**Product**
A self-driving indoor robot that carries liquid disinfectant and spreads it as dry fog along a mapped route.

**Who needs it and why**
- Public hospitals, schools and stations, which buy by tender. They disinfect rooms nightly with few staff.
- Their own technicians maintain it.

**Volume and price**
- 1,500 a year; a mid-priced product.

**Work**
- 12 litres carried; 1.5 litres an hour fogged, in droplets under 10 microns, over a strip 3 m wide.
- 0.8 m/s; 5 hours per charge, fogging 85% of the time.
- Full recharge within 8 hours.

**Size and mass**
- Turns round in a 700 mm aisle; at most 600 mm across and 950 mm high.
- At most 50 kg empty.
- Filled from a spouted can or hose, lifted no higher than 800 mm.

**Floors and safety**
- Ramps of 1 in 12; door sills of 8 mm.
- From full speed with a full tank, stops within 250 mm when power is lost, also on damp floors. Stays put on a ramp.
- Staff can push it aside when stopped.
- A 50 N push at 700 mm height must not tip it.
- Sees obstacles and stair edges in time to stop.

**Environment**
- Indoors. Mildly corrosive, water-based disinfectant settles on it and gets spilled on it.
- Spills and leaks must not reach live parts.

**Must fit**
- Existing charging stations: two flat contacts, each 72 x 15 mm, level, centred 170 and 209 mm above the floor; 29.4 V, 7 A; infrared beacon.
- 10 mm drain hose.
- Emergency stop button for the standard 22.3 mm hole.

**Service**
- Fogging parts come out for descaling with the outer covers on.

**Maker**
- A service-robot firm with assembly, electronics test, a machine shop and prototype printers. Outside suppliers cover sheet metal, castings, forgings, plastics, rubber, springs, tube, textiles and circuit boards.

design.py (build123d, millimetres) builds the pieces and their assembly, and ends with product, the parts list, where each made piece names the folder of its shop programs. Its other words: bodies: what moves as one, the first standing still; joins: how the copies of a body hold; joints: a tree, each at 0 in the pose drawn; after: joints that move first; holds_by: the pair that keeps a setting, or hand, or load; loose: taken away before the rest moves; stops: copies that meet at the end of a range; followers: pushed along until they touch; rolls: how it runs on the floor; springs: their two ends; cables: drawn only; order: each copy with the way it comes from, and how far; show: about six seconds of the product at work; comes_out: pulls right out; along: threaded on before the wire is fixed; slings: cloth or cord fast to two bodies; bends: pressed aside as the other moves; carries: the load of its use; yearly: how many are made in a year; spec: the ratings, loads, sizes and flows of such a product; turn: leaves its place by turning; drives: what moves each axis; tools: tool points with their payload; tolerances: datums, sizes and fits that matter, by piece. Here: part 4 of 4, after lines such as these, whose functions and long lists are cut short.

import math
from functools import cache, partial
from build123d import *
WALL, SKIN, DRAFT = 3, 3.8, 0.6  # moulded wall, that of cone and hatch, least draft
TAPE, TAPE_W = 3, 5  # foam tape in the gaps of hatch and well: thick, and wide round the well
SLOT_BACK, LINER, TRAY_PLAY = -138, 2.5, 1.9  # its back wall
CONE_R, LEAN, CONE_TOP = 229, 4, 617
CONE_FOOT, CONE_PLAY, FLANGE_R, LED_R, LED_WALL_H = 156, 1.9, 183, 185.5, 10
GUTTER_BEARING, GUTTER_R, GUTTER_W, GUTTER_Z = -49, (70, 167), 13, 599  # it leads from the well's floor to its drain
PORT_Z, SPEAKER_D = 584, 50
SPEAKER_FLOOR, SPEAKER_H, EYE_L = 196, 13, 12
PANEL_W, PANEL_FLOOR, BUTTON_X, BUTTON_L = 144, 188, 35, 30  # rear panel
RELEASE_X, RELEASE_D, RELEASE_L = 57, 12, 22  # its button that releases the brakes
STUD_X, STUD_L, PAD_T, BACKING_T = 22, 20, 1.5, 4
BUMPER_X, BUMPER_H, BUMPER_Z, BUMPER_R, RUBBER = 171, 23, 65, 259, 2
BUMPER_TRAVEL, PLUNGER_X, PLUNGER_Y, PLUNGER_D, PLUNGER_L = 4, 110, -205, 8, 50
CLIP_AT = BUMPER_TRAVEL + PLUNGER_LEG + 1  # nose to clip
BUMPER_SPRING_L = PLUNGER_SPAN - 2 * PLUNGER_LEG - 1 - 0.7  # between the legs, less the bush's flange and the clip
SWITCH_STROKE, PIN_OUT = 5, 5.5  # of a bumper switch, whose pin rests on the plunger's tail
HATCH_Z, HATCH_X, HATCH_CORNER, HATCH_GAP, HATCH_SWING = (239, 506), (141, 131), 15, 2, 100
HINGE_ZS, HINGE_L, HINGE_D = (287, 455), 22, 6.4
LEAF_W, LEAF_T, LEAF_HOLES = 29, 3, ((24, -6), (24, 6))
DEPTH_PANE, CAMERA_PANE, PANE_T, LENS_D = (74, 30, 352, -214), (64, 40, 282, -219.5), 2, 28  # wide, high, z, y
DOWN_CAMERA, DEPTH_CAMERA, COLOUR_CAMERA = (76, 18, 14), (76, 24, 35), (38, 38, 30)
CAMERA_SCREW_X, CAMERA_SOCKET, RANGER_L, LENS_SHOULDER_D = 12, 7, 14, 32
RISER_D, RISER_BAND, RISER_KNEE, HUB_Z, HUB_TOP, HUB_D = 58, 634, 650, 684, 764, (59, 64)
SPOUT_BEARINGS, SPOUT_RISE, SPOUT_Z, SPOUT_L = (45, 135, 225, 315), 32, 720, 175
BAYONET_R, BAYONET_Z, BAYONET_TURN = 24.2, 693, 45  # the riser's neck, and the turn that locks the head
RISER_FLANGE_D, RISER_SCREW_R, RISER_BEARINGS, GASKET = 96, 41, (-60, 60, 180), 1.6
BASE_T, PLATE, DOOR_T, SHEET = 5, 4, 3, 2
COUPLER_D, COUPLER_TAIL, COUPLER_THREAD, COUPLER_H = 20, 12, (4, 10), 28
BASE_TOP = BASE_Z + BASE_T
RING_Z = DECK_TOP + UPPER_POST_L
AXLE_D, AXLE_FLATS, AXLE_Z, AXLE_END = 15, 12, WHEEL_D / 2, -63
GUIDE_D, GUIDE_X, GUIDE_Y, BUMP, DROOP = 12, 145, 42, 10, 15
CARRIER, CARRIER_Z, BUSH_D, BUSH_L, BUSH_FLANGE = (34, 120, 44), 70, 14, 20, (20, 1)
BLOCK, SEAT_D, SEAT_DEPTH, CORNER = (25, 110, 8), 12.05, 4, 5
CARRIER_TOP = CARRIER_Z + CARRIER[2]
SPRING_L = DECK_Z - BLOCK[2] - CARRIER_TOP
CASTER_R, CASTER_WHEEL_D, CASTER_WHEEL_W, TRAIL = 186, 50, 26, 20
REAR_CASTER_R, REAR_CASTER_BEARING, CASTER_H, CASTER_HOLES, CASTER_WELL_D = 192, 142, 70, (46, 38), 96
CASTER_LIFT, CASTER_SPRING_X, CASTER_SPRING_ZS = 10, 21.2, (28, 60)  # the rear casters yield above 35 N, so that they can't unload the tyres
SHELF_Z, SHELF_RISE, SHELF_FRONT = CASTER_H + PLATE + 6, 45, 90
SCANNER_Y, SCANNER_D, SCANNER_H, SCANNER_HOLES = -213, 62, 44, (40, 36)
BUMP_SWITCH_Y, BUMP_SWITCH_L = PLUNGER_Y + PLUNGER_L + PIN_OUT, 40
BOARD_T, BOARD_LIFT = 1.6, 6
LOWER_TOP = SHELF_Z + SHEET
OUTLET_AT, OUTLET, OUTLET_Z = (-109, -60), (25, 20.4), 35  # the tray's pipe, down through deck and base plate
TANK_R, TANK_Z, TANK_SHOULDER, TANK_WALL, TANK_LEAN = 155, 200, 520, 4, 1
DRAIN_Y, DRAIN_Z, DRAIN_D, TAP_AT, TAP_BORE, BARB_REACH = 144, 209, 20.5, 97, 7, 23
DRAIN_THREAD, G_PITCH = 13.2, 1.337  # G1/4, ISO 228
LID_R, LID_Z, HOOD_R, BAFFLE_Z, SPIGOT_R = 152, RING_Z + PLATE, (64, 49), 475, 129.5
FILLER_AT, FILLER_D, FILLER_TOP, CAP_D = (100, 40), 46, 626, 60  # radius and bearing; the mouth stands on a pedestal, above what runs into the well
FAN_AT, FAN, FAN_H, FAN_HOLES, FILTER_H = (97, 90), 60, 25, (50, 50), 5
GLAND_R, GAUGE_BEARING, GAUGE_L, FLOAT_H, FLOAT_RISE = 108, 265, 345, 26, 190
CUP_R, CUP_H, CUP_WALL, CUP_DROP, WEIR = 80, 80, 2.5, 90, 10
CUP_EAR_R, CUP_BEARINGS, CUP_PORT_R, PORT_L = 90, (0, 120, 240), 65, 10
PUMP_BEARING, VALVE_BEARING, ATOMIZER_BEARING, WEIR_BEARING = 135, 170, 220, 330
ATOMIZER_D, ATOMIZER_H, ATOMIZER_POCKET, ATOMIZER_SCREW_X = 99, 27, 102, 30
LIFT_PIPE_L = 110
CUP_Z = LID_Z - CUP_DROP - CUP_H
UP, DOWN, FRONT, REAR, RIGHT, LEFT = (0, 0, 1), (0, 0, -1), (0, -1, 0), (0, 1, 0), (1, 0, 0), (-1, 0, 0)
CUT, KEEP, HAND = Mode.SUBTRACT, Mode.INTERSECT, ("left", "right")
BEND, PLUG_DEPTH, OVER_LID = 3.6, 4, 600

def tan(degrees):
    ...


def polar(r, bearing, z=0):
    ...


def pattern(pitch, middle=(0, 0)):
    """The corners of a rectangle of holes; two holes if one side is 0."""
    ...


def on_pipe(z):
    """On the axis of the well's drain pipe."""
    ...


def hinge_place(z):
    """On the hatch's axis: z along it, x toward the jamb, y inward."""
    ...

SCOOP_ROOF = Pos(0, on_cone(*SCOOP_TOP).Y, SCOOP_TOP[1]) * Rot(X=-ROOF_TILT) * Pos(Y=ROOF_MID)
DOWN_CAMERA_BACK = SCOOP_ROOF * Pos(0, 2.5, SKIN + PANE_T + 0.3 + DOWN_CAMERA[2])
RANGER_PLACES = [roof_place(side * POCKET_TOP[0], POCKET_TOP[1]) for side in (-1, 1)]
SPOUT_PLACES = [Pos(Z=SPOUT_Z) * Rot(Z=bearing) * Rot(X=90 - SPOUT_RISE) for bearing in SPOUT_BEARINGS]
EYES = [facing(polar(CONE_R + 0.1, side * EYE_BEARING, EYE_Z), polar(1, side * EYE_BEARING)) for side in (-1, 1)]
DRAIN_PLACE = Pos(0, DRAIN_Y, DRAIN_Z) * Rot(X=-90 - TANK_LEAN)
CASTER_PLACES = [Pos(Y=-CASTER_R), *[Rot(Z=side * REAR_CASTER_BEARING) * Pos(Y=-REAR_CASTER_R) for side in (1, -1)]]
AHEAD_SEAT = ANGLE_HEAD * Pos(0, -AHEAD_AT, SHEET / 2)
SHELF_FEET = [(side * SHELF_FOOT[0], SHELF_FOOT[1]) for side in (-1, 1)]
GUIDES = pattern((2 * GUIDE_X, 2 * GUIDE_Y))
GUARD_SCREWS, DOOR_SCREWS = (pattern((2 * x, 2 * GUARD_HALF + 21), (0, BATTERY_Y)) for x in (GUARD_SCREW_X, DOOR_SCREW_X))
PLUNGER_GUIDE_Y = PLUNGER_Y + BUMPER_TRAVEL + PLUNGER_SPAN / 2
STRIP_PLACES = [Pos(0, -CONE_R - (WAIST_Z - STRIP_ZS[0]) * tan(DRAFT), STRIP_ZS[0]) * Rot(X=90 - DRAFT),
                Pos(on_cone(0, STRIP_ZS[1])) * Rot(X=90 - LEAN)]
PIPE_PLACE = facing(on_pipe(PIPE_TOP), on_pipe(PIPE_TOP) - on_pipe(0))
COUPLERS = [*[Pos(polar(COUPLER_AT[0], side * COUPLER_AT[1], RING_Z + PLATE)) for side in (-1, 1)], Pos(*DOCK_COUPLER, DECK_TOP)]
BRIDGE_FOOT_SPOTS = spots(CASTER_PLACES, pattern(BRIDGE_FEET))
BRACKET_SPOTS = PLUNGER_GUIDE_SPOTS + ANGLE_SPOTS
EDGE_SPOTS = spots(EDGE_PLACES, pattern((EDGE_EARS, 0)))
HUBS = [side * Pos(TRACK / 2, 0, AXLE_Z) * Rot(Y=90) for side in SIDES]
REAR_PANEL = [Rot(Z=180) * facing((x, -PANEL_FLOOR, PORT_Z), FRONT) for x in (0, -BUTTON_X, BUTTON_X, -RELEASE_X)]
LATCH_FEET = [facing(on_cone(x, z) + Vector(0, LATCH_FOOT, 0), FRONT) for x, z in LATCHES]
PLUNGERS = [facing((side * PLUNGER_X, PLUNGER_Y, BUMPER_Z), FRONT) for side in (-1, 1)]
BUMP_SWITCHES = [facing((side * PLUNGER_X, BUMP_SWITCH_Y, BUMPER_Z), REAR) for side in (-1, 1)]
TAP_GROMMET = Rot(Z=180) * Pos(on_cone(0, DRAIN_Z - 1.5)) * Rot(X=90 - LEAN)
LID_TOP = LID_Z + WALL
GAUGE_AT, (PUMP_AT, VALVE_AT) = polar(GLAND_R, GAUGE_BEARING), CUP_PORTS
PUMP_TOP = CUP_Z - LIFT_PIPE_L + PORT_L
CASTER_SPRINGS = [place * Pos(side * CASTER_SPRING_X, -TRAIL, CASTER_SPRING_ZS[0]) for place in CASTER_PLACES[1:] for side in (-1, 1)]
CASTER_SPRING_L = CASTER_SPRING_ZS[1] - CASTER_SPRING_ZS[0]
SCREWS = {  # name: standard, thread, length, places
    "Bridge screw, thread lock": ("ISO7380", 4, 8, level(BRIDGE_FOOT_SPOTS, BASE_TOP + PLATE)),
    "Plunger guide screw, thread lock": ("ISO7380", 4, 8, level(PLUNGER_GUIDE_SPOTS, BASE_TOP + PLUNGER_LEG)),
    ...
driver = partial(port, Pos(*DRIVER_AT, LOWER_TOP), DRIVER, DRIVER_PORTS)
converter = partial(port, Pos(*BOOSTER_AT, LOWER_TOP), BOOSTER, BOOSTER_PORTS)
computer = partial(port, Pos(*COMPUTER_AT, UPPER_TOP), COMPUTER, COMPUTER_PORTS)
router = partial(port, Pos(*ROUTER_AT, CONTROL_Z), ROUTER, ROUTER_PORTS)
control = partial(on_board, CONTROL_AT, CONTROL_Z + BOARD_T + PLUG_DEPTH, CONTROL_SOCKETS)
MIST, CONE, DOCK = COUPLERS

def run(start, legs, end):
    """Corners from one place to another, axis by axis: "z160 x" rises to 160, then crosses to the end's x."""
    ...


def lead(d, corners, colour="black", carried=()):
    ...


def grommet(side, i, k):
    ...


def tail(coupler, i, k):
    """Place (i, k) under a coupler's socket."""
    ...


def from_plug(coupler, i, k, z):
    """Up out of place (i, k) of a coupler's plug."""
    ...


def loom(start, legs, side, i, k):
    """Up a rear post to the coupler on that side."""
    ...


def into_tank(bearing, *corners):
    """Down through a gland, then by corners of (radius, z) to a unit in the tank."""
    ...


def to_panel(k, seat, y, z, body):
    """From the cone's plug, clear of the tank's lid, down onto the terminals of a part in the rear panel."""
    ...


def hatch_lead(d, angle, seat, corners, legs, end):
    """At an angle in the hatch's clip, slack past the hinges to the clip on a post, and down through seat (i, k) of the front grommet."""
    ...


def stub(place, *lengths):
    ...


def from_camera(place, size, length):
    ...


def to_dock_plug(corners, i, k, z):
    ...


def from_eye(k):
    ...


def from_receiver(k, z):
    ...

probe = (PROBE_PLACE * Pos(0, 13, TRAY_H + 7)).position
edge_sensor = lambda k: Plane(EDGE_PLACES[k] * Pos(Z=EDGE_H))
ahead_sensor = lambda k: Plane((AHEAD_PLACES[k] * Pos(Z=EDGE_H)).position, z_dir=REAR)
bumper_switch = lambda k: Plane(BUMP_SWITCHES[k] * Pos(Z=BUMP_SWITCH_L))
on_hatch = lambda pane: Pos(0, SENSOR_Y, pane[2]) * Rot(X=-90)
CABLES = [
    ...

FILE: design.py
    # Control board
    lead(2.5, run(control("driver"), "z160 y80 z x-80 y x", driver("can")), "grey"),
    lead(2.5, run(control("computer"), "z160 y88 x z y", computer("can")), "grey"),
    lead(2.5, run(control("mist"), "z160 y76 x z y", converter("enable")), "grey"),
    lead(2.5, loom(control("gauge"), "z172 y x z", -1, 1, -1), "grey"),
    lead(2.5, run(control("leak"), "z164 y100 x y z", grommet(-1, 1, 1))[:-1]
         + [(at.X, at.Y, probe.Z + 12) for at in (grommet(-1, 1, 1).origin, probe)] + [probe], "grey"),
    lead(2.5, run(bumper_switch(0), "y-76 z160 x y z", control("left bumper")), "grey"),
    lead(2.5, run(bumper_switch(1), "y z160 x z", control("right bumper")), "grey"),
    lead(2.5, run(edge_sensor(0), "z148 y-134 x z166 y z", control("left edge")), "grey"),
    lead(2.5, run(edge_sensor(1), "z148 x z166 y z", control("right edge")), "grey"),
    lead(2.5, run(edge_sensor(2), "z132 x20 y80 z160 y x z", control("rear edge")), "grey"),
    lead(2.5, run(ahead_sensor(0), "y-80 x-68 z142 y z166 x z", control("left ahead")), "grey"),
    lead(2.5, run(ahead_sensor(1), "y-32 x y z", control("right ahead")), "grey"),
    lead(2.5, run(tail(DOCK, -1, 1), "z156 y z174 x z", control("left dock")), "grey"),
    lead(2.5, run(tail(DOCK, -1, -1), "z152 y-100 x z169 y z", control("right dock")), "grey"),
    hatch_lead(2.5, 0, (-1, 0), stub(RANGER_PLACES[1], RANGER_L, RANGER_L + 6) + [Vector(66, -165, 394)], "z170 x y z", control("right ranger")),
    hatch_lead(2.5, 144, (1, 1), stub(RANGER_PLACES[0], RANGER_L, RANGER_L + 8) + [Vector(-60, -165, 396)], "z170 y x z", control("left ranger")),
    # Computer
    hatch_lead(3.5, 288, (0, -1), from_camera(on_hatch(DEPTH_PANE), DEPTH_CAMERA, 15), "z166 x y84 z y", computer("depth")),
    hatch_lead(3.5, 72, (0, 1), from_camera(on_hatch(CAMERA_PANE), COLOUR_CAMERA, 22) + [Vector(44, -180, 318), Vector(44, -162, 338)],
               "z146 x-52 z170 y84 z x y", computer("colour")),
    hatch_lead(3.5, 216, (1, -1), from_camera(DOWN_CAMERA_BACK, DOWN_CAMERA, 21) + [Vector(62, -164, 444)], "z166 y40 x y84 z y", computer("floor")),
    lead(3.5, [(0, SCANNER_Y + SCANNER_D / 2, LOWER_TOP + 2),
               *run(Plane((0, SLOT_BACK, LOWER_TOP + 2), z_dir=REAR), "y-108 x z y", computer("scanner"))[1:]], "grey"),
    lead(4, run(computer("network"), "y20 z114 y-8 z x-60 y x", router("network")), "blue"),
    lead(2.5, loom(computer("speaker"), "y84 z172 y x z", 1, -1, -1)),
    # From the mist module's plug
    lead(5, from_plug(MIST, 0, -1, OVER_LID)
         + into_tank(ATOMIZER_BEARING, (GLAND_R, 522), (71, 487), (71, 459), (43, 431), (43, CUP_Z + CUP_WALL + ATOMIZER_H))),
    lead(3, from_plug(MIST, 1, 1, OVER_LID) + [(45, 126, OVER_LID)]
         + into_tank(PUMP_BEARING, (GLAND_R, PUMP_TOP - 30), (CUP_PORT_R + 20, PUMP_TOP - 30))),
    lead(3, from_plug(MIST, 1, 0, OVER_LID) + into_tank(VALVE_BEARING, (GLAND_R, CUP_Z - 42), (CUP_PORT_R + 13, CUP_Z - 42))),
    lead(3, from_plug(MIST, -1, 1, OVER_LID + 6) + [(-70, 136, OVER_LID + 6), (50, 132, OVER_LID + 6), (105, 80, LID_TOP + 13), (105, FAN / 2, LID_TOP + 13)]),
    lead(2.5, from_plug(MIST, -1, -1, 594) + [GAUGE_AT + Vector(0, 0, z) for z in (594, LID_Z + 12)], "grey"),
    # From the cone's plug
    lead(4, to_panel(2, (1, 0), 165, 609, 6.8)),
    lead(3.5, from_plug(CONE, -1, 0, 597) + [(78, 164, PORT_Z), (BUTTON_X + 6.8, 164, PORT_Z)]),
    lead(2.5, to_panel(3, (0, 0), 170, 600, 4.8)),
    lead(3, to_panel(0, (0, -1), 160, 604, 9.8), "yellow"),
    lead(3, to_panel(0, (0, 1), 170, 604, 9.8), "yellow"),
    lead(2.5, from_plug(CONE, 1, 1, 592) + [polar(LED_R + 4.5, 150, z) for z in (600, CONE_TOP + 1)] + [polar(LED_R + 3, 151.8, CONE_TOP + 7)]),
    lead(2.5, from_plug(CONE, 1, -1, 599) + [(168, 85, 599), (168, 0, PORT_Z), (SPEAKER_FLOOR - LINER - SPEAKER_H, 0, PORT_Z)]),
    # To the dock's plug
    lead(3, to_dock_plug(from_eye(0) + [(-66, -202, 195), (-72, -198, 221)], 0, -1, 221)),
    lead(3, to_dock_plug(from_eye(1) + [(-56, -196, 222)], 1, 0, 222), "red"),
    lead(2.5, to_dock_plug(from_receiver(0, 220), -1, 0, 220), "grey"),
    lead(2.5, to_dock_plug(from_receiver(1, 194) + [(80, -196, 194), (-20, -186, 194), (-50, -168, 226)], 0, 1, 226), "grey"),
]


# The product

def copies(name, *numbers):
    return [f"{name}-{number}" for number in numbers]


def first(name, count):
    return copies(name, *range(1, count + 1))


def put(names, way=UP, travel=40):
    return {"put": [names] if isinstance(names, str) else names, "from": list(way), "travel": travel}


def drive_in(name, *numbers):
    """Steps that drive these screws, or all of that name, each along its own axis."""
    _, _, length, places = SCREWS[name]
    ways = {}
    for number in numbers or range(1, len(places) + 1):
        ways.setdefault(tuple(round(v, 4) for v in Plane(places[number - 1]).z_dir), []).append(f"{name}-{number}")
    return [put(names, way, length + 2) for way, names in ways.items()]


def plug_in(k, *way):
    """A coupler's plug comes down through the top of the cone."""
    inward = Vector(COUPLERS[k - 1].position.X, COUPLERS[k - 1].position.Y).normalized() * -30
    return {"put": [f"Coupler plug-{k}"], "path": [[0, 0, 12], *way, [round(v) for v in inward], [0, 0, 150]]}


def group(name, *steps):
    return {"group": name, "steps": list(steps)}


def axis_of(place, sign=1):
    return [round(sign * v, 5) for v in Plane(place).z_dir]


def thread(d, pitch, start, end, male=False):
    return {"male": male, "d": d, "pitch": pitch, "from": list(start), "to": list(end)}


def tapped(d, points, top, bottom):
    return [thread(d, {3: 0.5, 4: 0.7, 6: 1}[d], (*tuple(point)[:2], top), (*tuple(point)[:2], bottom)) for point in points]


def made(name, material, finish, **more):
    return {name: {"folder": name.lower().replace(" ", "_"), "material": material, "finish": finish, **more}}


def bought(name, sold_as, finish, material, grams, **more):
    return {name: {"bought": sold_as, "finish": finish, "material": material, "grams": grams, **more}}


def bought_standoff(name, length, grams):
    return bought(name, f"hexagon standoff M4 x {length}, male-female", "zinc steel", "steel", grams,
                  threads=[thread(4, 0.7, (0, 0, length), (0, 0, max(length - 11, 1))), thread(4, 0.7, (0, 0, 0), (0, 0, -6), male=True)])


WHITE, BLACK, POWDER = "#f4f4f4 plastic", "black plastic", "dark grey paint"
STEEL, STAINLESS, ALLOY = "mild steel S235", "stainless steel 304", "aluminium 6061-T6"
HUB_MOTOR = "brushless hub motor 24 V 150 W, direct drive, 170 mm solid tyre, spring-applied brake 5 N m, 1024-line encoder and Hall sensors"
CASTER = "swivel plate castor, 50 mm polyurethane wheel, 40 kg"
REAR_CASTER = "spring-loaded swivel plate castor, 50 mm polyurethane wheel, 40 kg, 10 mm travel, 35 N preload, 5 N/mm"
SWITCH_NAME = "plunger limit switch M8 x 1, 1 NC, opens after 0.5 mm, 5 mm stroke, 1 N"
HINGE = "stainless torque hinge 22 x 58 x 3, 0.1 N m, tapped M3"
FAN_NAME = "sealed fan 60 x 25 with brushless motor, 12 V 5 W, IP68, with tachometer"
TAP_NAME = "PP angle plug valve G1/4 with long nipple and 10 mm hose barb"
GAUGE_NAME = "PP float level sensor 360 mm, reed chain"
STOP_NAME = "emergency stop button 22 mm, latching, 2 NC"
CONNECTOR_NAME = "PP tank connector M20 x G1/4"
A4 = {"material": "stainless steel 316", "finish": "stainless steel"}
WETTED = ("Cup screw", "Atomizer screw, locking patch", "Fan screw", "Lid screw", "Riser screw", "Lamp screw", "Hatch screw")
COUPLER_NAME = "M20, keyed, 19 pins 5 A, IP67"
CASTERS = ("front", "right rear", "left rear")
CASTER_FORKS, CASTER_WHEELS = ([f"Caster {part}-1", *first(f"Rear caster {part}", 2)] for part in ("fork", "wheel"))
SPRUNG = ("left suspension", "right suspension", "left rear springing", "right rear springing")
HATCH_SCREWS = ("lower hatch screw", "upper hatch screw")
UNSCREWED = 4320  # degrees that free a hatch screw
leaf_threads = lambda side: [thread(3, 0.5, (side * HINGE_D / 2, y, z), (side * (HINGE_D / 2 - LEAF_T), y, z)) for y, z in LEAF_HOLES]
camera_threads = tapped(3, pattern((2 * CAMERA_SCREW_X, 0)), 0, -6)
stator = lambda k: [f"Hub motor stator-{k}", f"Wheel encoder-{k}", f"Wheel brake-{k}", *copies("Wheel bearing inner ring", 2 * k - 1, 2 * k)]
rotor = lambda k: [f"Hub motor rotor-{k}", f"Hub motor magnets-{k}", f"Brake disc-{k}", f"Tyre-{k}", *copies("Wheel bearing outer ring", 2 * k - 1, 2 * k)]
rear_caster = lambda k: [*[f"Rear caster {part}-{k}" for part in ("plate", "fork", "axle", "wheel")], *copies("Rear caster spring", 2 * k - 1, 2 * k)]
bushes = lambda k: copies("Guide bush", 2 * k - 1, 2 * k, 2 * k + 3, 2 * k + 4)

product = {
    "name": "Autonomous disinfection mist robot",
    "yearly": 1500,
    "pieces": {
        **made("Skirt", "ABS", WHITE), **made("Scanner tray", "ABS", WHITE), **made("Cone", "ABS", WHITE), **made("Rim", "ABS", WHITE),
        **made("Hatch", "ABS", WHITE), **made("Hatch frame", "ABS", WHITE), **made("Light ring", "acrylic", "#1428ff plastic"),
        **made("Well", "PP", "#48484a plastic"), **made("Lamp lens", "PC", "#ff1010 plastic"), **made("Lamp gasket", "foam", "black rubber"),
        **made("Speaker bezel", "ABS", BLACK), **made("Rear panel", "ABS", BLACK),
        **made("Depth window", "acrylic", "#1c1c1e plastic"), **made("Camera window", "acrylic", "#1c1c1e plastic"),
        **made("Floor window", "acrylic", "#1c1c1e plastic"), **made("Sensor plate", "aluminium 5052-H32", "aluminium"),
        **made("Charging strip", "brass C260", "gold"), **made("Contact pad", "ABS V0", BLACK), **made("Contact backing", "ABS V0", BLACK),
        **made("Bumper rail", "aluminium A380", "aluminium"), **made("Bumper rubber", "rubber EPDM", "black rubber"),
        **made("Riser", "PP", "#28282a plastic"), **made("Riser gasket", "rubber EPDM", "black rubber"),
        **made("Nozzle hub", "PP", WHITE), **made("Hub cap", "PP", WHITE), **made("Spout", "PP", WHITE),
        **made("Base plate", STEEL, POWDER, threads=tapped(4, BRIDGE_FOOT_SPOTS + BRACKET_SPOTS + GUARD_SCREWS + DOOR_SCREWS + SHELF_FEET, BASE_T, 0)
               + tapped(3, EDGE_SPOTS, BASE_T, 0)),
        **made("Deck", STEEL, POWDER), **made("Top ring", STEEL, POWDER), **made("Caster bridge", STEEL, POWDER),
        **made("Base post", ALLOY, "aluminium"), **made("Upper post", ALLOY, "aluminium"),
        **made("Battery guard", STEEL, "zinc steel"), **made("Battery door", STEEL, POWDER), **made("Battery pad", "foam", "black rubber"),
        **made("Lower shelf", STEEL, "zinc steel"), **made("Upper shelf", STEEL, "zinc steel"), **made("Scanner plate", STEEL, "zinc steel"),
        **made("Angle bracket", STEEL, "zinc steel"), **made("Plunger guide", STEEL, "zinc steel"),
        **made("Plunger", "stainless steel 303", "stainless steel"), **made("Bumper spring", STAINLESS, "stainless steel"),
        **made("Guide", "hardened shaft steel", "steel"), **made("Guide block", ALLOY, "aluminium"), **made("Carrier", ALLOY, "aluminium"),
        **made("Axle clamp", STEEL, "zinc steel"), **made("Wheel spring", "spring steel", "blackened steel"),
        **made("Bump buffer", "TPU", "#d8a020 plastic"), **made("Droop buffer", "TPU", "#d8a020 plastic"),
        **made("Helper spring", "TPU", "#d8a020 plastic"),
        **made("Drip tray", "PP", "#b8bcc0 plastic"), **made("Tank", "HDPE", "#e6e4da plastic"), **made("Tank gasket", "foam", "black rubber"),
        **made("Tray outlet", "PP", "#b8bcc0 plastic"), **made("Overflow pipe", "HDPE", "#e6e4da plastic"),
        **made("Filler gasket", "foam", "black rubber"),
        **made("Tank lid", "PP", "#b8bcc0 plastic"), **made("Cup", "PP", "#b8bcc0 plastic"), **made("Filler cap", "TPE", "#48484a plastic"),
        **made("Power board", "FR4", "green"), **made("Control board", "FR4", "green"), **made("Lamp board", "FR4", "white"),
        **made("Drain pipe", "PP", "#b8bcc0 plastic"), **made("Fuse cover", "silicone", "#f4f4f4 rubber"),
        **bought("Hub motor stator", HUB_MOTOR, "copper", "steel", 1350), **bought("Hub motor rotor", HUB_MOTOR, "aluminium", "aluminium", 830),
        **bought("Wheel brake", HUB_MOTOR, "blackened steel", "steel", 480), **bought("Brake disc", HUB_MOTOR, "steel", "steel", 80),
        **bought("Hub motor magnets", HUB_MOTOR, "nickel", "steel", 210), **bought("Tyre", HUB_MOTOR, "black rubber", "rubber", 430),
        **bought("Wheel encoder", HUB_MOTOR, "green plastic", "FR4", 10),
        **bought("Wheel bearing inner ring", HUB_MOTOR, "steel", "steel", 10), **bought("Wheel bearing outer ring", HUB_MOTOR, "steel", "steel", 20),

        **bought("Guide bush", "polymer flange bush 12 x 14 x 20", "#e8e0b0 plastic", "acetal", 1),
        **bought("Plunger bush", "polymer flange bush 8 x 10 x 5", "#e8e0b0 plastic", "acetal", 0.2),
        **bought("Caster plate", CASTER, "zinc steel", "steel", 100), **bought("Caster fork", CASTER, "zinc steel", "steel", 80),
        **bought("Caster wheel", CASTER, "#1a34a8 plastic", "polyurethane", 55),
        **bought("Rear caster plate", REAR_CASTER, "zinc steel", "steel", 85), **bought("Rear caster fork", REAR_CASTER, "zinc steel", "steel", 75),
        **bought("Rear caster axle", REAR_CASTER, "zinc steel", "steel", 20), **bought("Rear caster spring", REAR_CASTER, "zinc steel", "spring steel", 2),
        **bought("Rear caster wheel", REAR_CASTER, "#1a34a8 plastic", "polyurethane", 55),
        **bought("Battery", "lithium-ion battery pack 7S 25.2 V 35 Ah with protection board, thermistor, charge port and pull strap",
                 "#2a62b8 plastic", "ABS", 5600),
        **bought("Wheel driver", "two-axis hub motor servo driver 24 V 2 x 15 A, 30 A peak, two brake outputs, CAN", "black paint", "aluminium", 430),
        **bought("Atomizer converter", "DC-DC converter 24 V to 36 V 150 W with enable input", "aluminium", "aluminium", 160),
        **bought("Contactor", "DC contactor 50 A, coil 24 V 3 W", BLACK, "PA6", 130),
        **bought("Fuse holder", "fuse block with negative bar, 40 A and 10 A fuses", "#c03020 plastic", "PA6", 80),
        **bought("Computer", "fanless navigation computer 12 V 15 W", "dark grey paint", "aluminium", 480),
        **bought("Router", "wireless router 12 V 3 W", BLACK, "ABS", 90),
        **bought("Laser scanner", "laser scanner (lidar) 5 V 2 W, 20 m, USB", "#1c1c1e plastic", "PC", 150,
                 threads=tapped(3, pattern(SCANNER_HOLES), 0, 6)),
        **bought("Floor camera", "short-range depth camera, USB 5 V 2 W", "#1c1c1e plastic", "aluminium", 35, threads=camera_threads),
        **bought("Depth camera", "stereo depth camera, USB 5 V 2 W", "#1c1c1e plastic", "aluminium", 90, threads=camera_threads),
        **bought("Colour camera", "wide-angle colour camera, USB 5 V 1 W", "#5c5e60 plastic", "aluminium", 70, threads=camera_threads),
        **bought("Ultrasonic sensor", "ultrasonic range sensor 5 V in a rubber sleeve, 16 mm", "black rubber", "rubber", 8),
        **bought("Dock receiver", "infrared receiver sensor 5 V, 5 mm", BLACK, "PC", 1),
        **bought("Floor edge sensor", "optical distance sensor 5 V, 0.5 m", BLACK, "ABS", 6),
        **bought("Leak probe", "liquid leak sensor 5 V", "#e0c020 plastic", "PP", 6),
        **bought("Bumper switch", SWITCH_NAME, "nickel", "brass", 12, threads=[thread(8, 1, (0, 0, 0), (0, 0, BUMP_SWITCH_L), male=True)]),
        **bought("Switch pin", SWITCH_NAME, "stainless steel", "stainless steel", 1),
        **bought("Speaker", "loudspeaker 40 mm, 4 ohm 3 W", BLACK, "steel", 22),
        **bought("LED strip", "blue LED strip 24 V 6 W, 8 mm, self-adhesive", "#1428ff plastic", "silicone", 25),
        **bought("Stop button", STOP_NAME, "#e0c020 plastic", "PA6", 22, threads=[thread(22, 1, (0, 0, 0), (0, 0, -11), male=True)]),
        **bought("Stop mushroom", STOP_NAME, "#d01810 plastic", "PA6", 8),
        **bought("Stop button nut", "ring nut M22 x 1", BLACK, "PA6", 2, threads=[thread(22, 1, (0, 0, 0), (0, 0, 5))]),
        **bought("Power switch", "latching push switch 16 mm, 5 A", "stainless steel", "stainless steel", 15,
                 threads=[thread(16, 1, (0, 0, 0), (0, 0, -11), male=True)]),
        **bought("Charging socket", "round panel socket 16 mm, 2 pins 7 A and 2 pilot pins, with cap", "nickel", "zinc", 14,
                 threads=[thread(16, 1, (0, 0, 0), (0, 0, -11), male=True)]),
        **bought("Panel nut", "panel nut M16 x 1", "nickel", "brass", 3, threads=[thread(16, 1, (0, 0, 0), (0, 0, 3))]),
        **bought("Brake release button", "momentary push button 12 mm, 1 NO, 2 A, IP67", "stainless steel", "stainless steel", 8,
                 threads=[thread(RELEASE_D, 0.75, (0, 0, 0), (0, 0, -11), male=True)]),
        **bought("Release button nut", "panel nut M12 x 0.75", "nickel", "brass", 1, threads=[thread(RELEASE_D, 0.75, (0, 0, 0), (0, 0, 2.5))]),
        **bought("Atomizer", "submersible ultrasonic atomizer 36 V DC 110 W, 1.7 MHz, 1.5 L/h, with dry and heat cut-out", "stainless steel",
                 "stainless steel 316", 620,
                 threads=tapped(4, pattern((2 * ATOMIZER_SCREW_X, 0)), 0, 8)),
        **bought("Pump", "submersible brushless pump 24 V 5 W, 2 L/min, with strainer", BLACK, "PP", 110,
                 threads=[thread(DRAIN_THREAD, G_PITCH, (0, 0, 0), (0, 0, -PORT_L))]),
        **bought("Lift pipe", f"PP pipe nipple G1/4 x {LIFT_PIPE_L}", "grey plastic", "PP", 10,
                 threads=[thread(DRAIN_THREAD, G_PITCH, (0, 0, z), (0, 0, z + PORT_L), male=True) for z in (0, LIFT_PIPE_L - PORT_L)]),
        **bought("Return valve", "potted solenoid valve G1/4, 24 V 3 W, normally open", BLACK, "PP", 60,
                 threads=[thread(DRAIN_THREAD, G_PITCH, (0, 0, 0), (0, 0, PORT_L), male=True)]),
        **bought("Level gauge", GAUGE_NAME, WHITE, "PP", 40, threads=[thread(12, 1.5, (0, 0, 0), (0, 0, 12), male=True)]),
        **bought("Float", GAUGE_NAME, WHITE, "PP", 7),
        **bought("Fan frame", FAN_NAME, BLACK, "PBT", 60), **bought("Fan impeller", FAN_NAME, BLACK, "PBT", 20),
        **bought("Fan filter", "fan filter 60 mm with washable mat", BLACK, "PA6", 5),
        **bought("Overflow valve", "silicone duckbill check valve 16 mm, opens at 5 mbar", "#d05030 rubber", "silicone", 2),
        **bought("Tap washer", "EPDM sealing washer for G1/4, 7.5 x 11.5 x 2", "black rubber", "rubber EPDM", 0.2),
        **bought("Tap grommet", "rubber grommet 18 x 13", "black rubber", "rubber EPDM", 1),
        **bought("Waist seal", "self-adhesive silicone lip seal 4 x 1.5, by the metre", "#f4f4f4 rubber", "silicone", 12),
        **bought("Well seal", f"self-adhesive closed-cell EPDM foam tape {TAPE_W} x {TAPE}, by the metre", "#48484a rubber", "foam", 3),
        **bought("Hatch seal", f"self-adhesive closed-cell EPDM foam tape 3 x {TAPE}, 0.8 m", "#707274 rubber", "foam", 1.5),
        **bought("Hinge seal", f"self-adhesive closed-cell EPDM foam tape 3 x {TAPE}, 0.15 m", "#707274 rubber", "foam", 0.3),
        **bought("Lens seal", "EPDM sealing washer 28 x 32 x 2", "black rubber", "rubber EPDM", 0.5),
        **bought("Strainer", "PP filler strainer basket 40 mm, 150 micron mesh", WHITE, "PP", 4),
        **bought("Pipe grommet", "rubber grommet 19 x 16", "black rubber", "rubber EPDM", 1),
        **bought("Coupler socket", f"round rear-mounting panel socket {COUPLER_NAME}", BLACK, "PA6", 16,
                 threads=[thread(COUPLER_D, 1, (0, 0, -PLATE), (0, 0, COUPLER_THREAD[1]), male=True)]),
        **bought("Coupler plug", f"round cable plug with screw ring {COUPLER_NAME}", BLACK, "PA6", 20,
                 threads=[thread(COUPLER_D, 1, *[(0, 0, z) for z in COUPLER_THREAD])]),
        **bought("Coupler nut", "panel nut M20 x 1", BLACK, "PA6", 1, threads=[thread(COUPLER_D, 1, (0, 0, 0), (0, 0, 3))]),
        **bought("Cable eye", "crimp ring terminal M4, 1.5 mm2", "nickel", "copper", 1),
        **bought("Tank connector", CONNECTOR_NAME, "grey plastic", "PP", 6,
                 threads=[thread(20, 1.5, (0, 0, -TANK_WALL), (0, 0, PORT_L), male=True), thread(DRAIN_THREAD, G_PITCH, (0, 0, PORT_L), (0, 0, 0))]),
        **bought("Connector seal", "EPDM sealing washer 20 x 26 x 2", "black rubber", "rubber EPDM", 1),
        **bought("Connector nut", "PP lock nut M20 x 1.5", "grey plastic", "PP", 2, threads=[thread(20, 1.5, (0, 0, 0), (0, 0, 5))]),
        **bought("Drain tap", TAP_NAME, "grey plastic", "PP", 16,
                 threads=[thread(DRAIN_THREAD, G_PITCH, (0, 0, GASKET), (0, 0, PORT_L + 3), male=True)]),
        **bought("Tap handle", TAP_NAME, "#1a34a8 plastic", "PP", 3),
        **bought("Lid nut", "nylon lock nut M12 x 1.5", "grey plastic", "PA6", 1, threads=[thread(12, 1.5, (0, 0, 0), (0, 0, 4))]),
        **bought("Cup standoff", f"hexagon standoff M4 x {CUP_DROP}, female-female, stainless A4", "stainless steel", "stainless steel 316", 28,
                 threads=tapped(4, [(0, 0)], 0, 11) + tapped(4, [(0, 0)], CUP_DROP, CUP_DROP - 11)),
        **bought_standoff("Short standoff", SHELF_Z - CASTER_H - PLATE, 2), **bought_standoff("Foot standoff", SHELF_Z - BASE_TOP, 11),
        **bought_standoff("Shelf standoff", SHELF_RISE, 14), **bought_standoff("Cone standoff", CONE_TOP - WALL - RING_Z - PLATE, 16),
        **bought("Hinge fixed leaf", HINGE, "stainless steel", "stainless steel", 12, threads=leaf_threads(1)),
        **bought("Hinge moving leaf", HINGE, "stainless steel", "stainless steel", 11, threads=leaf_threads(-1)),
        **bought("Hatch strap", "lid strap of 15 mm polyester webbing, with two eyelets", "black fabric", "fabric", 6),
        **bought("Lead clip", "nylon P-clip 10 mm", BLACK, "PA6", 1),
        **bought("Strip stud", f"brass weld stud ISO 13918 PT M4 x {STUD_L}", "brass", "brass", 2,
                 threads=[thread(4, 0.7, (0, 0, -0.8), (0, 0, -STUD_L), male=True)]),
        **bought("Grommet", "split rubber grommet 32 x 26 with 10 mm collar", "black rubber", "rubber", 5),
        **bought("Loom clip", "snap-on cable clip for 16 mm tube, with open eye", BLACK, "PA6", 2),
        "Gland": {"bought": "GLAND M12"}, "O-ring": {"bought": "ORING 49x2.5", "material": "rubber EPDM"}, "Plunger clip": {"bought": "DIN6799 6"},
        "Switch nut": {"bought": "ISO4035 M8x1"}, "Hatch insert": {"bought": "INSERT M3x6"}, "Riser insert": {"bought": "INSERT M4x6", **A4},
        **{name: {"bought": "ISO4032 M4", "material": "brass", "finish": "brass"} for name in ("Strip nut", "Eye nut")},
        "Strip washer": {"bought": "ISO7089 M4"}, "Eye spring washer": {"bought": "DIN137 M4"},
        "Clinch nut": {"bought": "CLINCH M3"}, "Board standoff": {"bought": f"STANDOFF M3x{SHEET + BOARD_LIFT}"},
        **{name: {"bought": f"{standard} {'M' * (standard != 'TAPPING')}{d}x{length}", **(A4 if name in WETTED else {})}
           for name, (standard, d, length, _) in SCREWS.items()},
    },
    "bodies": {
        "frame": ["Base plate-1"],
        **{f"{hand} carrier": [f"Carrier-{k}", f"Helper spring-{k}", f"Axle clamp-{k}", *copies("Axle screw, thread lock", 2 * k - 1, 2 * k), *bushes(k), *stator(k)]
           for k, hand in enumerate(HAND, 1)},
        **{f"{hand} wheel": rotor(k) for k, hand in enumerate(HAND, 1)},
        **{f"{where} fork": [fork] for where, fork in zip(CASTERS, CASTER_FORKS)},
        **{f"{where} axle": [f"Rear caster axle-{k}"] for k, where in enumerate(CASTERS[1:], 1)},
        **{f"{where} caster": [wheel] for where, wheel in zip(CASTERS, CASTER_WHEELS)},
        **{f"{hand} switch pin": [f"Switch pin-{k}"] for k, hand in enumerate(HAND, 1)},
        "bumper": ["Bumper rail-1", "Bumper rubber-1", *first("Plunger", 2), *first("Plunger clip", 2), *first("Bumper screw, thread lock", 2)],
        "hatch": ["Hatch-1", "Depth window-1", "Camera window-1", "Floor window-1", "Sensor plate-1",
                  "Floor camera-1", "Depth camera-1", "Colour camera-1", *first("Ultrasonic sensor", 2),
                  *first("Hinge moving leaf", 2), *first("Hinge screw", 4), *first("Camera screw, thread lock", 6), *first("Sensor plate screw", 4),
                  "Lead clip-1", "Lens seal-1"],
        **{name: [f"Hatch screw-{k}"] for k, name in enumerate(HATCH_SCREWS, 1)},
        "impeller": ["Fan impeller-1"], "tap handle": ["Tap handle-1"], "float": ["Float-1"], "filler cap": ["Filler cap-1"],
        "stop mushroom": ["Stop mushroom-1"],
    },
    "joins": [
        *[[bush, f"Carrier-{k}", "press"] for k in (1, 2) for bush in bushes(k)],
        *[[f"Helper spring-{k}", f"Carrier-{k}", "press"] for k in (1, 2)],
        *[[f"{buffer}-{k}", f"Guide-{k}", "press"] for buffer in ("Droop buffer", "Bump buffer") for k in range(1, 5)],
        *[[f"Plunger bush-{k}", f"Plunger guide-{k}", "press"] for k in (1, 2)],
        *[[f"Plunger clip-{k}", f"Plunger-{k}", "snap"] for k in (1, 2)],
        *[[f"Board standoff-{k}", "Battery guard-1" if k <= 8 else "Upper shelf-1" if k <= 13 else "Lower shelf-1", "press"] for k in range(1, 16)],
        *[[f"Clinch nut-{k}", "Lower shelf-1" if k <= 8 else "Upper shelf-1", "press"] for k in range(1, 13)],
        ["Battery pad-1", "Battery door-1", "glue"], ["Battery pad-2", "Battery guard-1", "glue"],
        *[[name, "Deck-1", "press"] for name in first("Grommet", 3)],  # squeezed in until the groove takes the plate
        *[[f"Pipe grommet-{k}", plate, "snap"] for k, plate in enumerate(("Deck-1", "Top ring-1"), 1)],
        *[["Drain pipe-1", name, "press"] for name in first("Pipe grommet", 2)],
        *[[f"Loom clip-{k}", f"Upper post-{post}", "clamp"] for k, post in enumerate((1, 1, 4, 4, 3), 1)],
        ["Bumper rubber-1", "Bumper rail-1", "glue"],
        *[[name, "Cone-1", "glue"] for name in ("Hatch frame-1", "Speaker bezel-1", "Rear panel-1")],  # solvent cement
        *[[name, "Cone-1", "glue"] for name in ("LED strip-1", *first("Dock receiver", 2))],
        ["Speaker-1", "Speaker bezel-1", "glue"],
        *[[name, "Hatch-1", "glue"] for name in ("Depth window-1", "Camera window-1", "Floor window-1")],  # sealing tape
        ["Waist seal-1", "Skirt-1", "glue"], ["Well seal-1", "Rim-1", "glue"],  # self-adhesive
        ["Hatch seal-1", "Cone-1", "glue"], ["Hinge seal-1", "Cone-1", "glue"],  # self-adhesive
        ["Fuse cover-1", "Skirt-1", "snap"], ["Strainer-1", "Well-1", "rests"],
        ["Tank gasket-1", "Tank lid-1", "press"], ["Filler gasket-1", "Well-1", "press"],  # each is stretched over a spigot
        ["Tray outlet-1", "Drip tray-1", "weld"], ["Overflow pipe-1", "Tank-1", "weld"],  # hot gas, with rod of the same plastic
        ["Overflow valve-1", "Overflow pipe-1", "press"], ["Tap grommet-1", "Cone-1", "snap"],
        *[[name, "Tank lid-1", "press"] for name in first("Riser insert", 3)],  # knurled, and melted in with a hot tip
        *[[name, "Hatch-1", "press"] for name in first("Ultrasonic sensor", 2)],  # the sleeve's lips spring out on both sides of the wall
        *[[name, "Hatch frame-1", "press"] for name in first("Hatch insert", 2)],  # knurled, and melted in with a hot tip
        *[[f"Strip stud-{k}", f"Charging strip-{(k + 1) // 2}", "weld"] for k in range(1, 5)],  # capacitor discharge
        *[[name, "Nozzle hub-1", "weld"] for name in ("Hub cap-1", *first("Spout", 4))],  # hot plate: a butt weld under the cap, a saddle weld under each flange
        # The head comes off for cleaning by an eighth of a turn; the O-ring, 50 Shore A and greased, keeps its bayonet from working loose
        ["Nozzle hub-1", "O-ring-1", "press"],
        ["O-ring-1", "Riser-1", "press"],  # stretched into its groove
    ],
    "joints": [
        *[{"name": f"{hand} suspension", "type": "slide", "on": "frame", "moves": f"{hand} carrier", "at": [side * GUIDE_X, 0, AXLE_Z], "axis": UP,
           "range": [-DROOP, BUMP]}
          for hand, side in zip(HAND, (-1, 1))],
        *[{"name": f"{hand} wheel", "type": "hinge", "on": f"{hand} carrier", "moves": f"{hand} wheel", "at": list(hub.position), "axis": RIGHT}
          for hand, hub in zip(HAND, HUBS)],
        *[{"name": f"{where} swivel", "type": "hinge", "on": "frame", "moves": f"{where} fork", "at": list((place * Pos(Z=60)).position), "axis": UP}
          for where, place in zip(CASTERS, CASTER_PLACES)],
        *[{"name": f"{where} springing", "type": "slide", "on": f"{where} fork", "moves": f"{where} axle",
           "at": list((place * Pos(0, -TRAIL, CASTER_WHEEL_D / 2)).position), "axis": UP, "range": [0, CASTER_LIFT]}
          for where, place in zip(CASTERS[1:], CASTER_PLACES[1:])],
        *[{"name": f"{where} caster", "type": "hinge", "on": f"{where} {'fork' if where == 'front' else 'axle'}", "moves": f"{where} caster",
           "at": list((place * Pos(0, -TRAIL, CASTER_WHEEL_D / 2)).position),
           "axis": list(Plane(place).x_dir)} for where, place in zip(CASTERS, CASTER_PLACES)],
        # A touch at one end moves that end's plunger alone, and the bumper yaws by a degree
        {"name": "bumper", "type": "slide", "on": "frame", "moves": "bumper", "at": [0, PLUNGER_GUIDE_Y, BUMPER_Z], "axis": REAR,
         "range": [0, BUMPER_TRAVEL]},
        *[{"name": f"{hand} bumper switch", "type": "slide", "on": "frame", "moves": f"{hand} switch pin", "at": list(place.position), "axis": REAR,
           "range": [0, SWITCH_STROKE]} for hand, place in zip(HAND, BUMP_SWITCHES)],
        *[{"name": name, "type": "screw", "on": "frame", "moves": name, "at": list(place.position), "axis": FRONT, "pitch": 0.5,
           "range": [0, UNSCREWED], "comes_out": True}
          for name, place in zip(HATCH_SCREWS, LATCH_FEET)],
        {"name": "hatch", "type": "hinge", "on": "frame", "moves": "hatch", "at": list(hinge_place(HINGE_ZS[0]).position),
         "axis": axis_of(hinge_place(HINGE_ZS[0])),
         "range": [0, HATCH_SWING], "after": dict.fromkeys(HATCH_SCREWS, UNSCREWED), "holds_by": ["Hinge moving leaf-1", "Hinge fixed leaf-1"]},
        {"name": "fan", "type": "hinge", "on": "frame", "moves": "impeller", "at": list(polar(*FAN_AT, LID_TOP + FAN_H / 2)), "axis": UP},
        # The tap's plug has no stop: it is open with its handle along the nipple
        {"name": "drain tap", "type": "hinge", "on": "frame", "moves": "tap handle", "at": list((DRAIN_PLACE * Pos(Z=TAP_AT)).position),
         "axis": list(Plane(DRAIN_PLACE).y_dir),
         "holds_by": ["Tap handle-1", "Drain tap-1"]},
        {"name": "float", "type": "slide", "on": "frame", "moves": "float", "at": list(GAUGE_AT + Vector(0, 0, LID_Z - GAUGE_L)), "axis": UP,
         "range": [0, FLOAT_RISE], "holds_by": "load"},
        {"name": "filler cap", "type": "slide", "on": "frame", "moves": "filler cap", "at": list(polar(*FILLER_AT, FILLER_TOP)), "axis": UP,
         "range": [0, 25], "loose": True},
        # The mushroom latches when pushed, and a twist lets it out
        {"name": "stop button", "type": "slide", "on": "frame", "moves": "stop mushroom", "at": list(REAR_PANEL[0].position), "axis": FRONT,
         "range": [0, 4],
         "holds_by": ["Stop mushroom-1", "Stop button-1"]},
    ],
    "stops": [
        *[{"joint": f"{hand} suspension", "at": at, "between": [bushes(k)[bush], f"{buffer}-{2 * k}"]} for k, hand in enumerate(HAND, 1)
          for at, bush, buffer in ((-DROOP, 1, "Droop buffer"), (BUMP, 3, "Bump buffer"))],
        *[{"joint": f"{where} springing", "at": at, "between": [f"Rear caster axle-{k}", f"Rear caster fork-{k}"]}
          for k, where in enumerate(CASTERS[1:], 1) for at in (0, CASTER_LIFT)],
        {"joint": "bumper", "at": 0, "between": ["Plunger clip-1", "Plunger bush-1"]},
        {"joint": "bumper", "at": BUMPER_TRAVEL, "between": ["Bumper rail-1", "Plunger guide-1"]},
        {"joint": "hatch", "at": 0, "between": ["Hatch-1", "Hatch frame-1"]},
    ],
    "followers": [{"joint": f"{hand} bumper switch", "between": [f"Switch pin-{k}", f"Plunger-{k}"], "toward": -1} for k, hand in enumerate(HAND, 1)],
    "bends": [*[[f"Helper spring-{k}", f"Guide block-{k + 2}"] for k in (1, 2)], ["Hatch seal-1", "Hatch-1"], ["Hinge seal-1", "Hatch-1"]],
    "slings": [["Hatch strap-1", "frame", "hatch"]],  # taut when the hatch is fully open
    "springs": [
        *[{"copy": f"Wheel spring-{k}", "from": [f"{HAND[x > 0]} carrier", [x, y, CARRIER_TOP]], "to": ["frame", [x, y, CARRIER_TOP + SPRING_L]]}
          for k, (x, y) in enumerate(GUIDES, 1)],
        *[{"copy": f"Bumper spring-{k}", "from": ["bumper", list((place * Pos(Z=-CLIP_AT - 0.7)).position)],
           "to": ["frame", list((place * Pos(Z=-CLIP_AT - 0.7 - BUMPER_SPRING_L)).position)]}
          for k, place in enumerate(PLUNGERS, 1)],
        *[{"copy": f"Rear caster spring-{k}", "from": [f"{CASTERS[(k + 1) // 2]} axle", list(place.position)],
           "to": [f"{CASTERS[(k + 1) // 2]} fork", list((place * Pos(Z=CASTER_SPRING_L)).position)]} for k, place in enumerate(CASTER_SPRINGS, 1)],
    ],
    "drives": [
        *[{"joint": f"{hand} wheel", "by": [f"Hub motor stator-{k}", f"Hub motor rotor-{k}"], "rated": 5, "peak": 12, "speed": 540, "brake": True}
          for k, hand in enumerate(HAND, 1)],
        {"joint": "fan", "by": ["Fan frame-1", "Fan impeller-1"], "rated": 0.005, "peak": 0.01, "speed": 36000},
    ],
    "rolls": {"along": FRONT, "wheels": [*[[f"{hand} wheel", f"Tyre-{k}"] for k, hand in enumerate(HAND, 1)],
                                         *[[f"{where} caster", wheel] for where, wheel in zip(CASTERS, CASTER_WHEELS)]]},
    "tools": [{"on": "Tank-1", "at": [0, 0, TANK_Z + 92], "payload_kg": 12}],
    "carries": [{"on": ["Tank-1"], "newtons": 120}],
    "tolerances": {
        "Carrier": {"general": "ISO 2768-mK", "datums": [[0, CARRIER[1] / 2 - 3, CARRIER[2]], [0, -GUIDE_Y, CARRIER[2] / 2]],
                    "features": [{"at": [0, side * GUIDE_Y, CARRIER[2] / 2], "size": "H7", "position": 0.05} for side in (-1, 1)]},
        "Guide block": {"general": "ISO 2768-mK", "datums": [[0, 0, 0]],
                        "features": [{"at": [SEAT_D / 2, side * GUIDE_Y, BLOCK[2] - SEAT_DEPTH / 2], "size": "H8", "position": 0.05}
                                     for side in (-1, 1)]},
    },
    # Rails
    #   25.2 V, 40 A   battery - 40 A fuse - contactor - wheel driver, and from its terminals on to the atomizer converter; 6 mm2
    #   25.2 V, 4 A    battery - 10 A fuse - power board - power switch - the board's 4 A fuse; 0.75 mm2
    #   25.2 V, 1 A    the same 10 A fuse - the board's 2 A fuse - brake release button - a diode to each brake; it needs neither power switch nor contactor
    #   36 V, 3.1 A    atomizer converter - atomizer; 1 mm2, left loom
    #   12 V, 3 A      power board - computer, router and fan
    #   5 V, 1 A       power board - link - control board and its sensors; the computer's USB feeds the scanner and, by the hatch's loom, the cameras
    #   29.4 V, 7 A    charging strips and rear socket, each behind an ideal diode that keeps it dead - the board's 10 A fuse - the battery's charge port;
    #                  its return is a net of its own, so that the pack's protection can stop a charge; 1.5 mm2, on two pins of a coupler each
    #   The board's three fuses are 5 x 20 cartridges in holders behind the cover in the skirt's rear
    # Drivers and inputs
    #   hub motors, 15 A rated, 30 A peak, with encoders and Hall sensors: wheel driver, one lead each through the axle
    #   brakes, 0.5 A and a lead each: the wheel driver's two brake outputs hold them off through diodes on the power board; without its supply they close,
    #   pump and return valve (left loom), lamp and light ring (right loom): low-side switches of the power board, pulsed down to 24 V on a full battery
    #   the gates of all these switches: a 5 V buffer on the power board, fed by the link
    #   fan: a high-side switch of the power board, left loom; its tachometer by the link to a clamped input of the control board
    #   contactor's coil: a low-side switch in series with the stop button, which so cuts drives and mist and closes the brakes
    #   stop button's second channel, and the voltage on the strips through an optocoupler: power board, and by the link to the control board
    #   rear socket's pilot pins, which the charger's plug bridges: they hold the contactor off, and tell the control board by the link
    #   bumper switches, floor edge sensors, dock receivers, rangers, level gauge, leak probe: control board, one lead each
    #   atomizer: the control board enables its converter, one lead
    #   wheel driver and computer: CAN from the control board; scanner, cameras, router, speaker: computer
    # Couplers, each keyed its own way: the looms are made and tested with their sockets on, and laid with the base;
    # the sockets pass up through the deck before its split grommets go in, and enter their plates from below
    #   left, on the top ring: the mist module; right, on the top ring: the cone's rear panel, speaker and light ring
    #   on the deck, reached through the hatch: charging strips and dock receivers. Cameras, rangers and lamp are plugged at their own sockets
    "cables": CABLES,
    "order": [
        put("Base plate-1"),
        *[step for k in (1, 2, 3) for step in (
            group(f"caster {k}", put(f"Caster bridge-{k}"), put(rear_caster(k - 1) if k > 1 else ["Caster plate-1", "Caster fork-1", "Caster wheel-1"], DOWN),
                  *drive_in("Caster screw, thread lock", *range(4 * k - 3, 4 * k + 1))),
            put(f"@caster {k}", UP, 60))],
        *drive_in("Bridge screw, thread lock"),
        put(first("Floor edge sensor", 3)), *drive_in("Edge sensor screw", *range(1, 7)),
        put(first("Plunger guide", 2)), *drive_in("Plunger guide screw, thread lock"),
        put(first("Plunger bush", 2), REAR, 8),
        put(first("Bumper spring", 2)), put(first("Plunger", 2), FRONT, 55), put(first("Plunger clip", 2), UP, 15),
        group("scanner", put("Scanner plate-1"), put("Laser scanner-1"), *drive_in("Scanner screw")),
        put(first("Short standoff", 6) + first("Foot standoff", 2), UP, 10), put("@scanner"), *drive_in("Scanner plate screw"),
        group("scanner tray", put("Scanner tray-1"), put(first("Angle bracket", 2), REAR), *drive_in("Tray screw"),
              put(copies("Floor edge sensor", 4, 5), axis_of(AHEAD_SEAT), 10), *drive_in("Edge sensor screw", *range(7, 11)),
              put(first("Switch nut", 2), FRONT, 20), put(first("Bumper switch", 2) + first("Switch pin", 2), REAR, 40),
              put(copies("Switch nut", 3, 4), REAR, 20)),
        put("@scanner tray", UP, 90), *drive_in("Bracket screw"),
        put(first("Guide block", 2)), put(first("Guide", 4) + first("Base post", 5)), *drive_in("Base screw, thread lock"),
        put(first("Droop buffer", 4), UP, 130),
        *[step for k in (1, 2) for step in (
            group(f"wheel unit {k}", put(f"Carrier-{k}"), put(bushes(k)[:2], DOWN, 25), put(bushes(k)[2:], UP, 25), put(f"Helper spring-{k}", UP, 10),
                  put(stator(k) + rotor(k), DOWN, 100),
                  put(f"Axle clamp-{k}", DOWN), *drive_in("Axle screw, thread lock", 2 * k - 1, 2 * k)),
            put(f"@wheel unit {k}", UP, 180))],
        put(first("Wheel spring", 4), UP, 75), put(first("Bump buffer", 4), UP, 65), put(copies("Guide block", 3, 4)),
        group("guard", put("Battery guard-1"), put(first("Board standoff", 8), DOWN, 12), put("Battery pad-2", DOWN, 110)), put("@guard", UP, 100),
        *drive_in("Guard screw"),
        put(["Control board-1", "Router-1"]), *drive_in("Board screw", 1, 2, 3, 4), *drive_in("Unit screw", 13, 14, 15, 16),
        group("lower shelf", put("Lower shelf-1"), put(first("Clinch nut", 8), DOWN, 5), put(copies("Board standoff", 14, 15), UP, 12),
              put(["Wheel driver-1", "Atomizer converter-1", "Contactor-1"]), *drive_in("Unit screw", *range(1, 9)),
              put("Fuse holder-1", DOWN), *drive_in("Fuse block screw")),
        put("@lower shelf", UP, 110), put(first("Shelf standoff", 4), UP, 10),
        group("upper shelf", put("Upper shelf-1"), put(copies("Clinch nut", 9, 10, 11, 12) + copies("Board standoff", *range(9, 14)), DOWN, 12)),
        put("@upper shelf", UP, 60), *drive_in("Shelf screw"),
        put(["Computer-1", "Power board-1"], UP, 55), *drive_in("Unit screw", 9, 10, 11, 12), *drive_in("Board screw", *range(5, 10)),
        group("deck", put("Deck-1"), put("Pipe grommet-1", UP, 10), put(first("Upper post", 4)), *drive_in("Post screw, thread lock")),
        put("@deck"), *drive_in("Deck screw, thread lock"),
        put(first("Grommet", 3), UP, 10), put("Coupler socket-3", DOWN, 16), put("Coupler nut-3", UP, 15),
        put("Battery-1", DOWN, 140), group("door", put("Battery door-1"), put("Battery pad-1")), put("@door", DOWN),
        *drive_in("Door screw, locking patch"),
        group("skirt", put("Skirt-1"), put("Waist seal-1")), put("@skirt", UP, 540), *drive_in("Skirt screw, locking patch"),
        put("Bumper rail-1", FRONT), *drive_in("Bumper screw, thread lock"), put("Bumper rubber-1", FRONT), put("Fuse cover-1", REAR, 15),
        group("drip tray", put("Drip tray-1"), put("Tray outlet-1", UP, 160)), put("@drip tray", UP, 530),
        put("Leak probe-1"), *drive_in("Probe screw"),
        group("tank", put("Tank-1"), put("Overflow pipe-1", DOWN, 240), put("Overflow valve-1", DOWN, 25),
              group("connector", put("Tank connector-1"), put("Connector seal-1", axis_of(DRAIN_PLACE), 20),
                    put("Tap washer-1", axis_of(DRAIN_PLACE), 15)),
              {"put": ["@connector"], "path": [list(Plane(DRAIN_PLACE).z_dir * -17), [0, 0, 60], [0, -40, 0], [0, 0, 320]]},
              put("Connector nut-1", axis_of(DRAIN_PLACE), 15)),
        put("@tank", UP, 390), put(copies("Loom clip", 1, 3, 5), UP, 310), put(copies("Loom clip", 2, 4), UP, 110),
        group("top ring", put("Top ring-1"), put("Pipe grommet-2", UP, 10)),
        put("@top ring"), *drive_in("Ring screw"), put(first("Cone standoff", 4), UP, 10),
        put(first("Coupler socket", 2), DOWN, 16), put(first("Coupler nut", 2), UP, 15), put("Drain pipe-1", axis_of(PIPE_PLACE), 560),

        group("cone", put("Cone-1"), put(["Hatch seal-1", "Hinge seal-1"], FRONT, 10),
              group("hatch", put("Hatch-1"), put(["Depth window-1", "Camera window-1"], FRONT, 15),
                    put("Floor window-1", axis_of(SCOOP_ROOF), 15),
                    *[put(f"Ultrasonic sensor-{k}", axis_of(place), 8) for k, place in enumerate(RANGER_PLACES, 1)],
                    group("hinges 1", put(["Hinge fixed leaf-1", "Hinge moving leaf-1"])), put("@hinges 1", RIGHT, 15),
                    group("hinges 2", put(["Hinge fixed leaf-2", "Hinge moving leaf-2"])), put("@hinges 2", RIGHT, 15),
                    *drive_in("Hinge screw", 1, 2, 3, 4),
                    group("cameras", put("Sensor plate-1"), put(["Depth camera-1", "Colour camera-1"], FRONT),
                          put("Floor camera-1", axis_of(DOWN_CAMERA_BACK, -1), 10), *drive_in("Camera screw, thread lock"), put("Lens seal-1", FRONT, 10)),
                    put("@cameras", REAR, 80),
                    group("frame", put("Hatch frame-1"), put(first("Hatch insert", 2), FRONT, 20)),
                    put("@frame", (round(tan(2 * DRAFT), 3), 1, 0), 100), *drive_in("Hinge screw", 5, 6, 7, 8), *drive_in("Hatch screw"),
                    put(["Hatch strap-1", "Lead clip-1"], REAR, 30), *drive_in("Sensor plate screw"), *drive_in("Strap screw")),
              {"put": ["@hatch"], "path": [[0, 60, 0], [0, 0, -380]]},
              *[step for k, place in enumerate(STRIP_PLACES, 1) for step in (
                  group(f"strip {k}", put(f"Charging strip-{k}"), put(copies("Strip stud", 2 * k - 1, 2 * k), axis_of(place, -1), 10),
                        put(f"Contact pad-{k}", axis_of(place, -1), 20)),
                  put(f"@strip {k}", axis_of(place), 25), put(f"Contact backing-{k}", axis_of(place, -1), 20),
                  *[put(copies(name, 2 * k - 1, 2 * k), axis_of(place, -1), 15) for name in ("Strip washer", "Strip nut")],
                  *[put(f"{name}-{k}", axis_of(place, -1), 12) for name in ("Cable eye", "Eye spring washer", "Eye nut")])],
              put("Tap grommet-1", axis_of(TAP_GROMMET), 10),
              *[put(f"Dock receiver-{k}", axis_of(place, -1), 10) for k, place in enumerate(EYES, 1)],
              group("speaker", put("Speaker bezel-1"), put("Speaker-1", LEFT, 10)), put("@speaker", RIGHT, 30),
              group("panel", put("Rear panel-1"), put(["Stop button-1", "Stop mushroom-1"], REAR, 50),
                    put(["Power switch-1", "Charging socket-1", "Brake release button-1"], REAR, 50),
                    put(["Stop button nut-1", *first("Panel nut", 2), "Release button nut-1"], FRONT, 35)), put("@panel", REAR, 55),
              put("LED strip-1", UP, 15)),
        put("@cone", UP, 480), plug_in(2), plug_in(3, [0, 0, 10], [-34, 34, 0], [0, 0, 360]),
        put(["Drain tap-1", "Tap handle-1"], axis_of(DRAIN_PLACE), 100),
        put("Light ring-1", UP, 20), group("rim", put("Rim-1"), put("Well seal-1", UP, 25)), put("@rim", UP, 30), *drive_in("Rim screw, locking patch"),
        # The mist module goes in and out through the rim, with the covers on
        group("mist module", put("Tank lid-1"), put(first("Riser insert", 3), UP, 10), put("Tank gasket-1", DOWN, 100),
              put(first("Gland", 3), UP, 12), put(["Level gauge-1", "Float-1"], DOWN, 20),
              put(first("Lid nut", 3), DOWN, 10), put("Lid nut-4", UP, 15),
              put(["Fan frame-1", "Fan impeller-1"]), put("Fan filter-1"), *drive_in("Fan screw"),
              put(first("Cup standoff", 3), DOWN), *drive_in("Cup screw", 4, 5, 6),
              group("cup", put("Cup-1"), put("Atomizer-1", UP, 90), *drive_in("Atomizer screw, locking patch"),
                    put(["Lift pipe-1", "Return valve-1"], DOWN, 15), put("Pump-1", DOWN, 15)),
              put("@cup", DOWN, 60), *drive_in("Cup screw", 1, 2, 3)),
        put("@mist module", UP, 500), *drive_in("Lid screw"), plug_in(1), put("Riser gasket-1", UP, 110),
        group("well", put("Well-1"), put("Filler gasket-1", DOWN, 20),
              put("Lamp board-1"), put("Lamp gasket-1"), put("Lamp lens-1"), *drive_in("Lamp screw")), put("@well", UP, 120),
        put("Riser gasket-2", UP, 110), put("Riser-1", UP, 110), *drive_in("Riser screw"), put("O-ring-1", UP, 18),
        put("Strainer-1", UP, 160), put("Filler cap-1", UP, 110),
        group("nozzle", put("Nozzle hub-1"), *[put(f"Spout-{k}", axis_of(place), 20) for k, place in enumerate(SPOUT_PLACES, 1)], put("Hub cap-1")),
        {**put("@nozzle"), "turn": {"at": [0, 0, HUB_Z], "axis": UP, "angle": -BAYONET_TURN}},
    ],
    "show": [
        {"light": True, "seconds": 0.3},
        {"move": {"front swivel": 180, "right rear swivel": 180 - REAR_CASTER_BEARING, "left rear swivel": REAR_CASTER_BEARING - 180,
                  "float": FLOAT_RISE, "fan": 720}, "seconds": 0.7},
        {"move": {"roll": 700, "fan": 4320}, "seconds": 2.2, "steady": True},
        {"move": {**dict.fromkeys(SPRUNG, 6), "bumper": BUMPER_TRAVEL, "fan": 5040}, "seconds": 0.4},
        {"move": {**dict.fromkeys(SPRUNG, 0), "bumper": 0, "roll": 500, "fan": 6480}, "seconds": 0.9},
        {"move": dict.fromkeys(HATCH_SCREWS, UNSCREWED), "seconds": 0.4},
        {"move": {"hatch": HATCH_SWING}, "seconds": 1.2},
    ],
    # Power: the mean over a round with the mist on 85% of the time; with it on throughout, 191 W
    "spec": {
        "grams": 44000, "size": [500, 509, 819], "volts": 25.2, "watts": 175, "run_hours": 5,
        "flows": [
            {"of": "air", "bar": 0.001, "in": list(polar(*FAN_AT, LID_Z - 5)),
             "out": list((SPOUT_PLACES[0] * Pos(Z=SPOUT_L - 5)).position), "bore": 9},
            {"of": "water", "bar": 0.02, "in": list(polar(*FILLER_AT, FILLER_TOP - 20)), "out": list((DRAIN_PLACE * Pos(BARB_REACH - 2, 0, TAP_AT)).position),
             "open": {"drain tap": 90}, "shut": {"drain tap": 0}, "bore": 6},
            {"of": "water", "bar": 0.005, "in": list(polar(GUTTER_R[1], GUTTER_BEARING, GUTTER_Z - 3)), "out": list(on_pipe(OUTLET_Z + 5)), "bore": 6},
        ],
    },
}
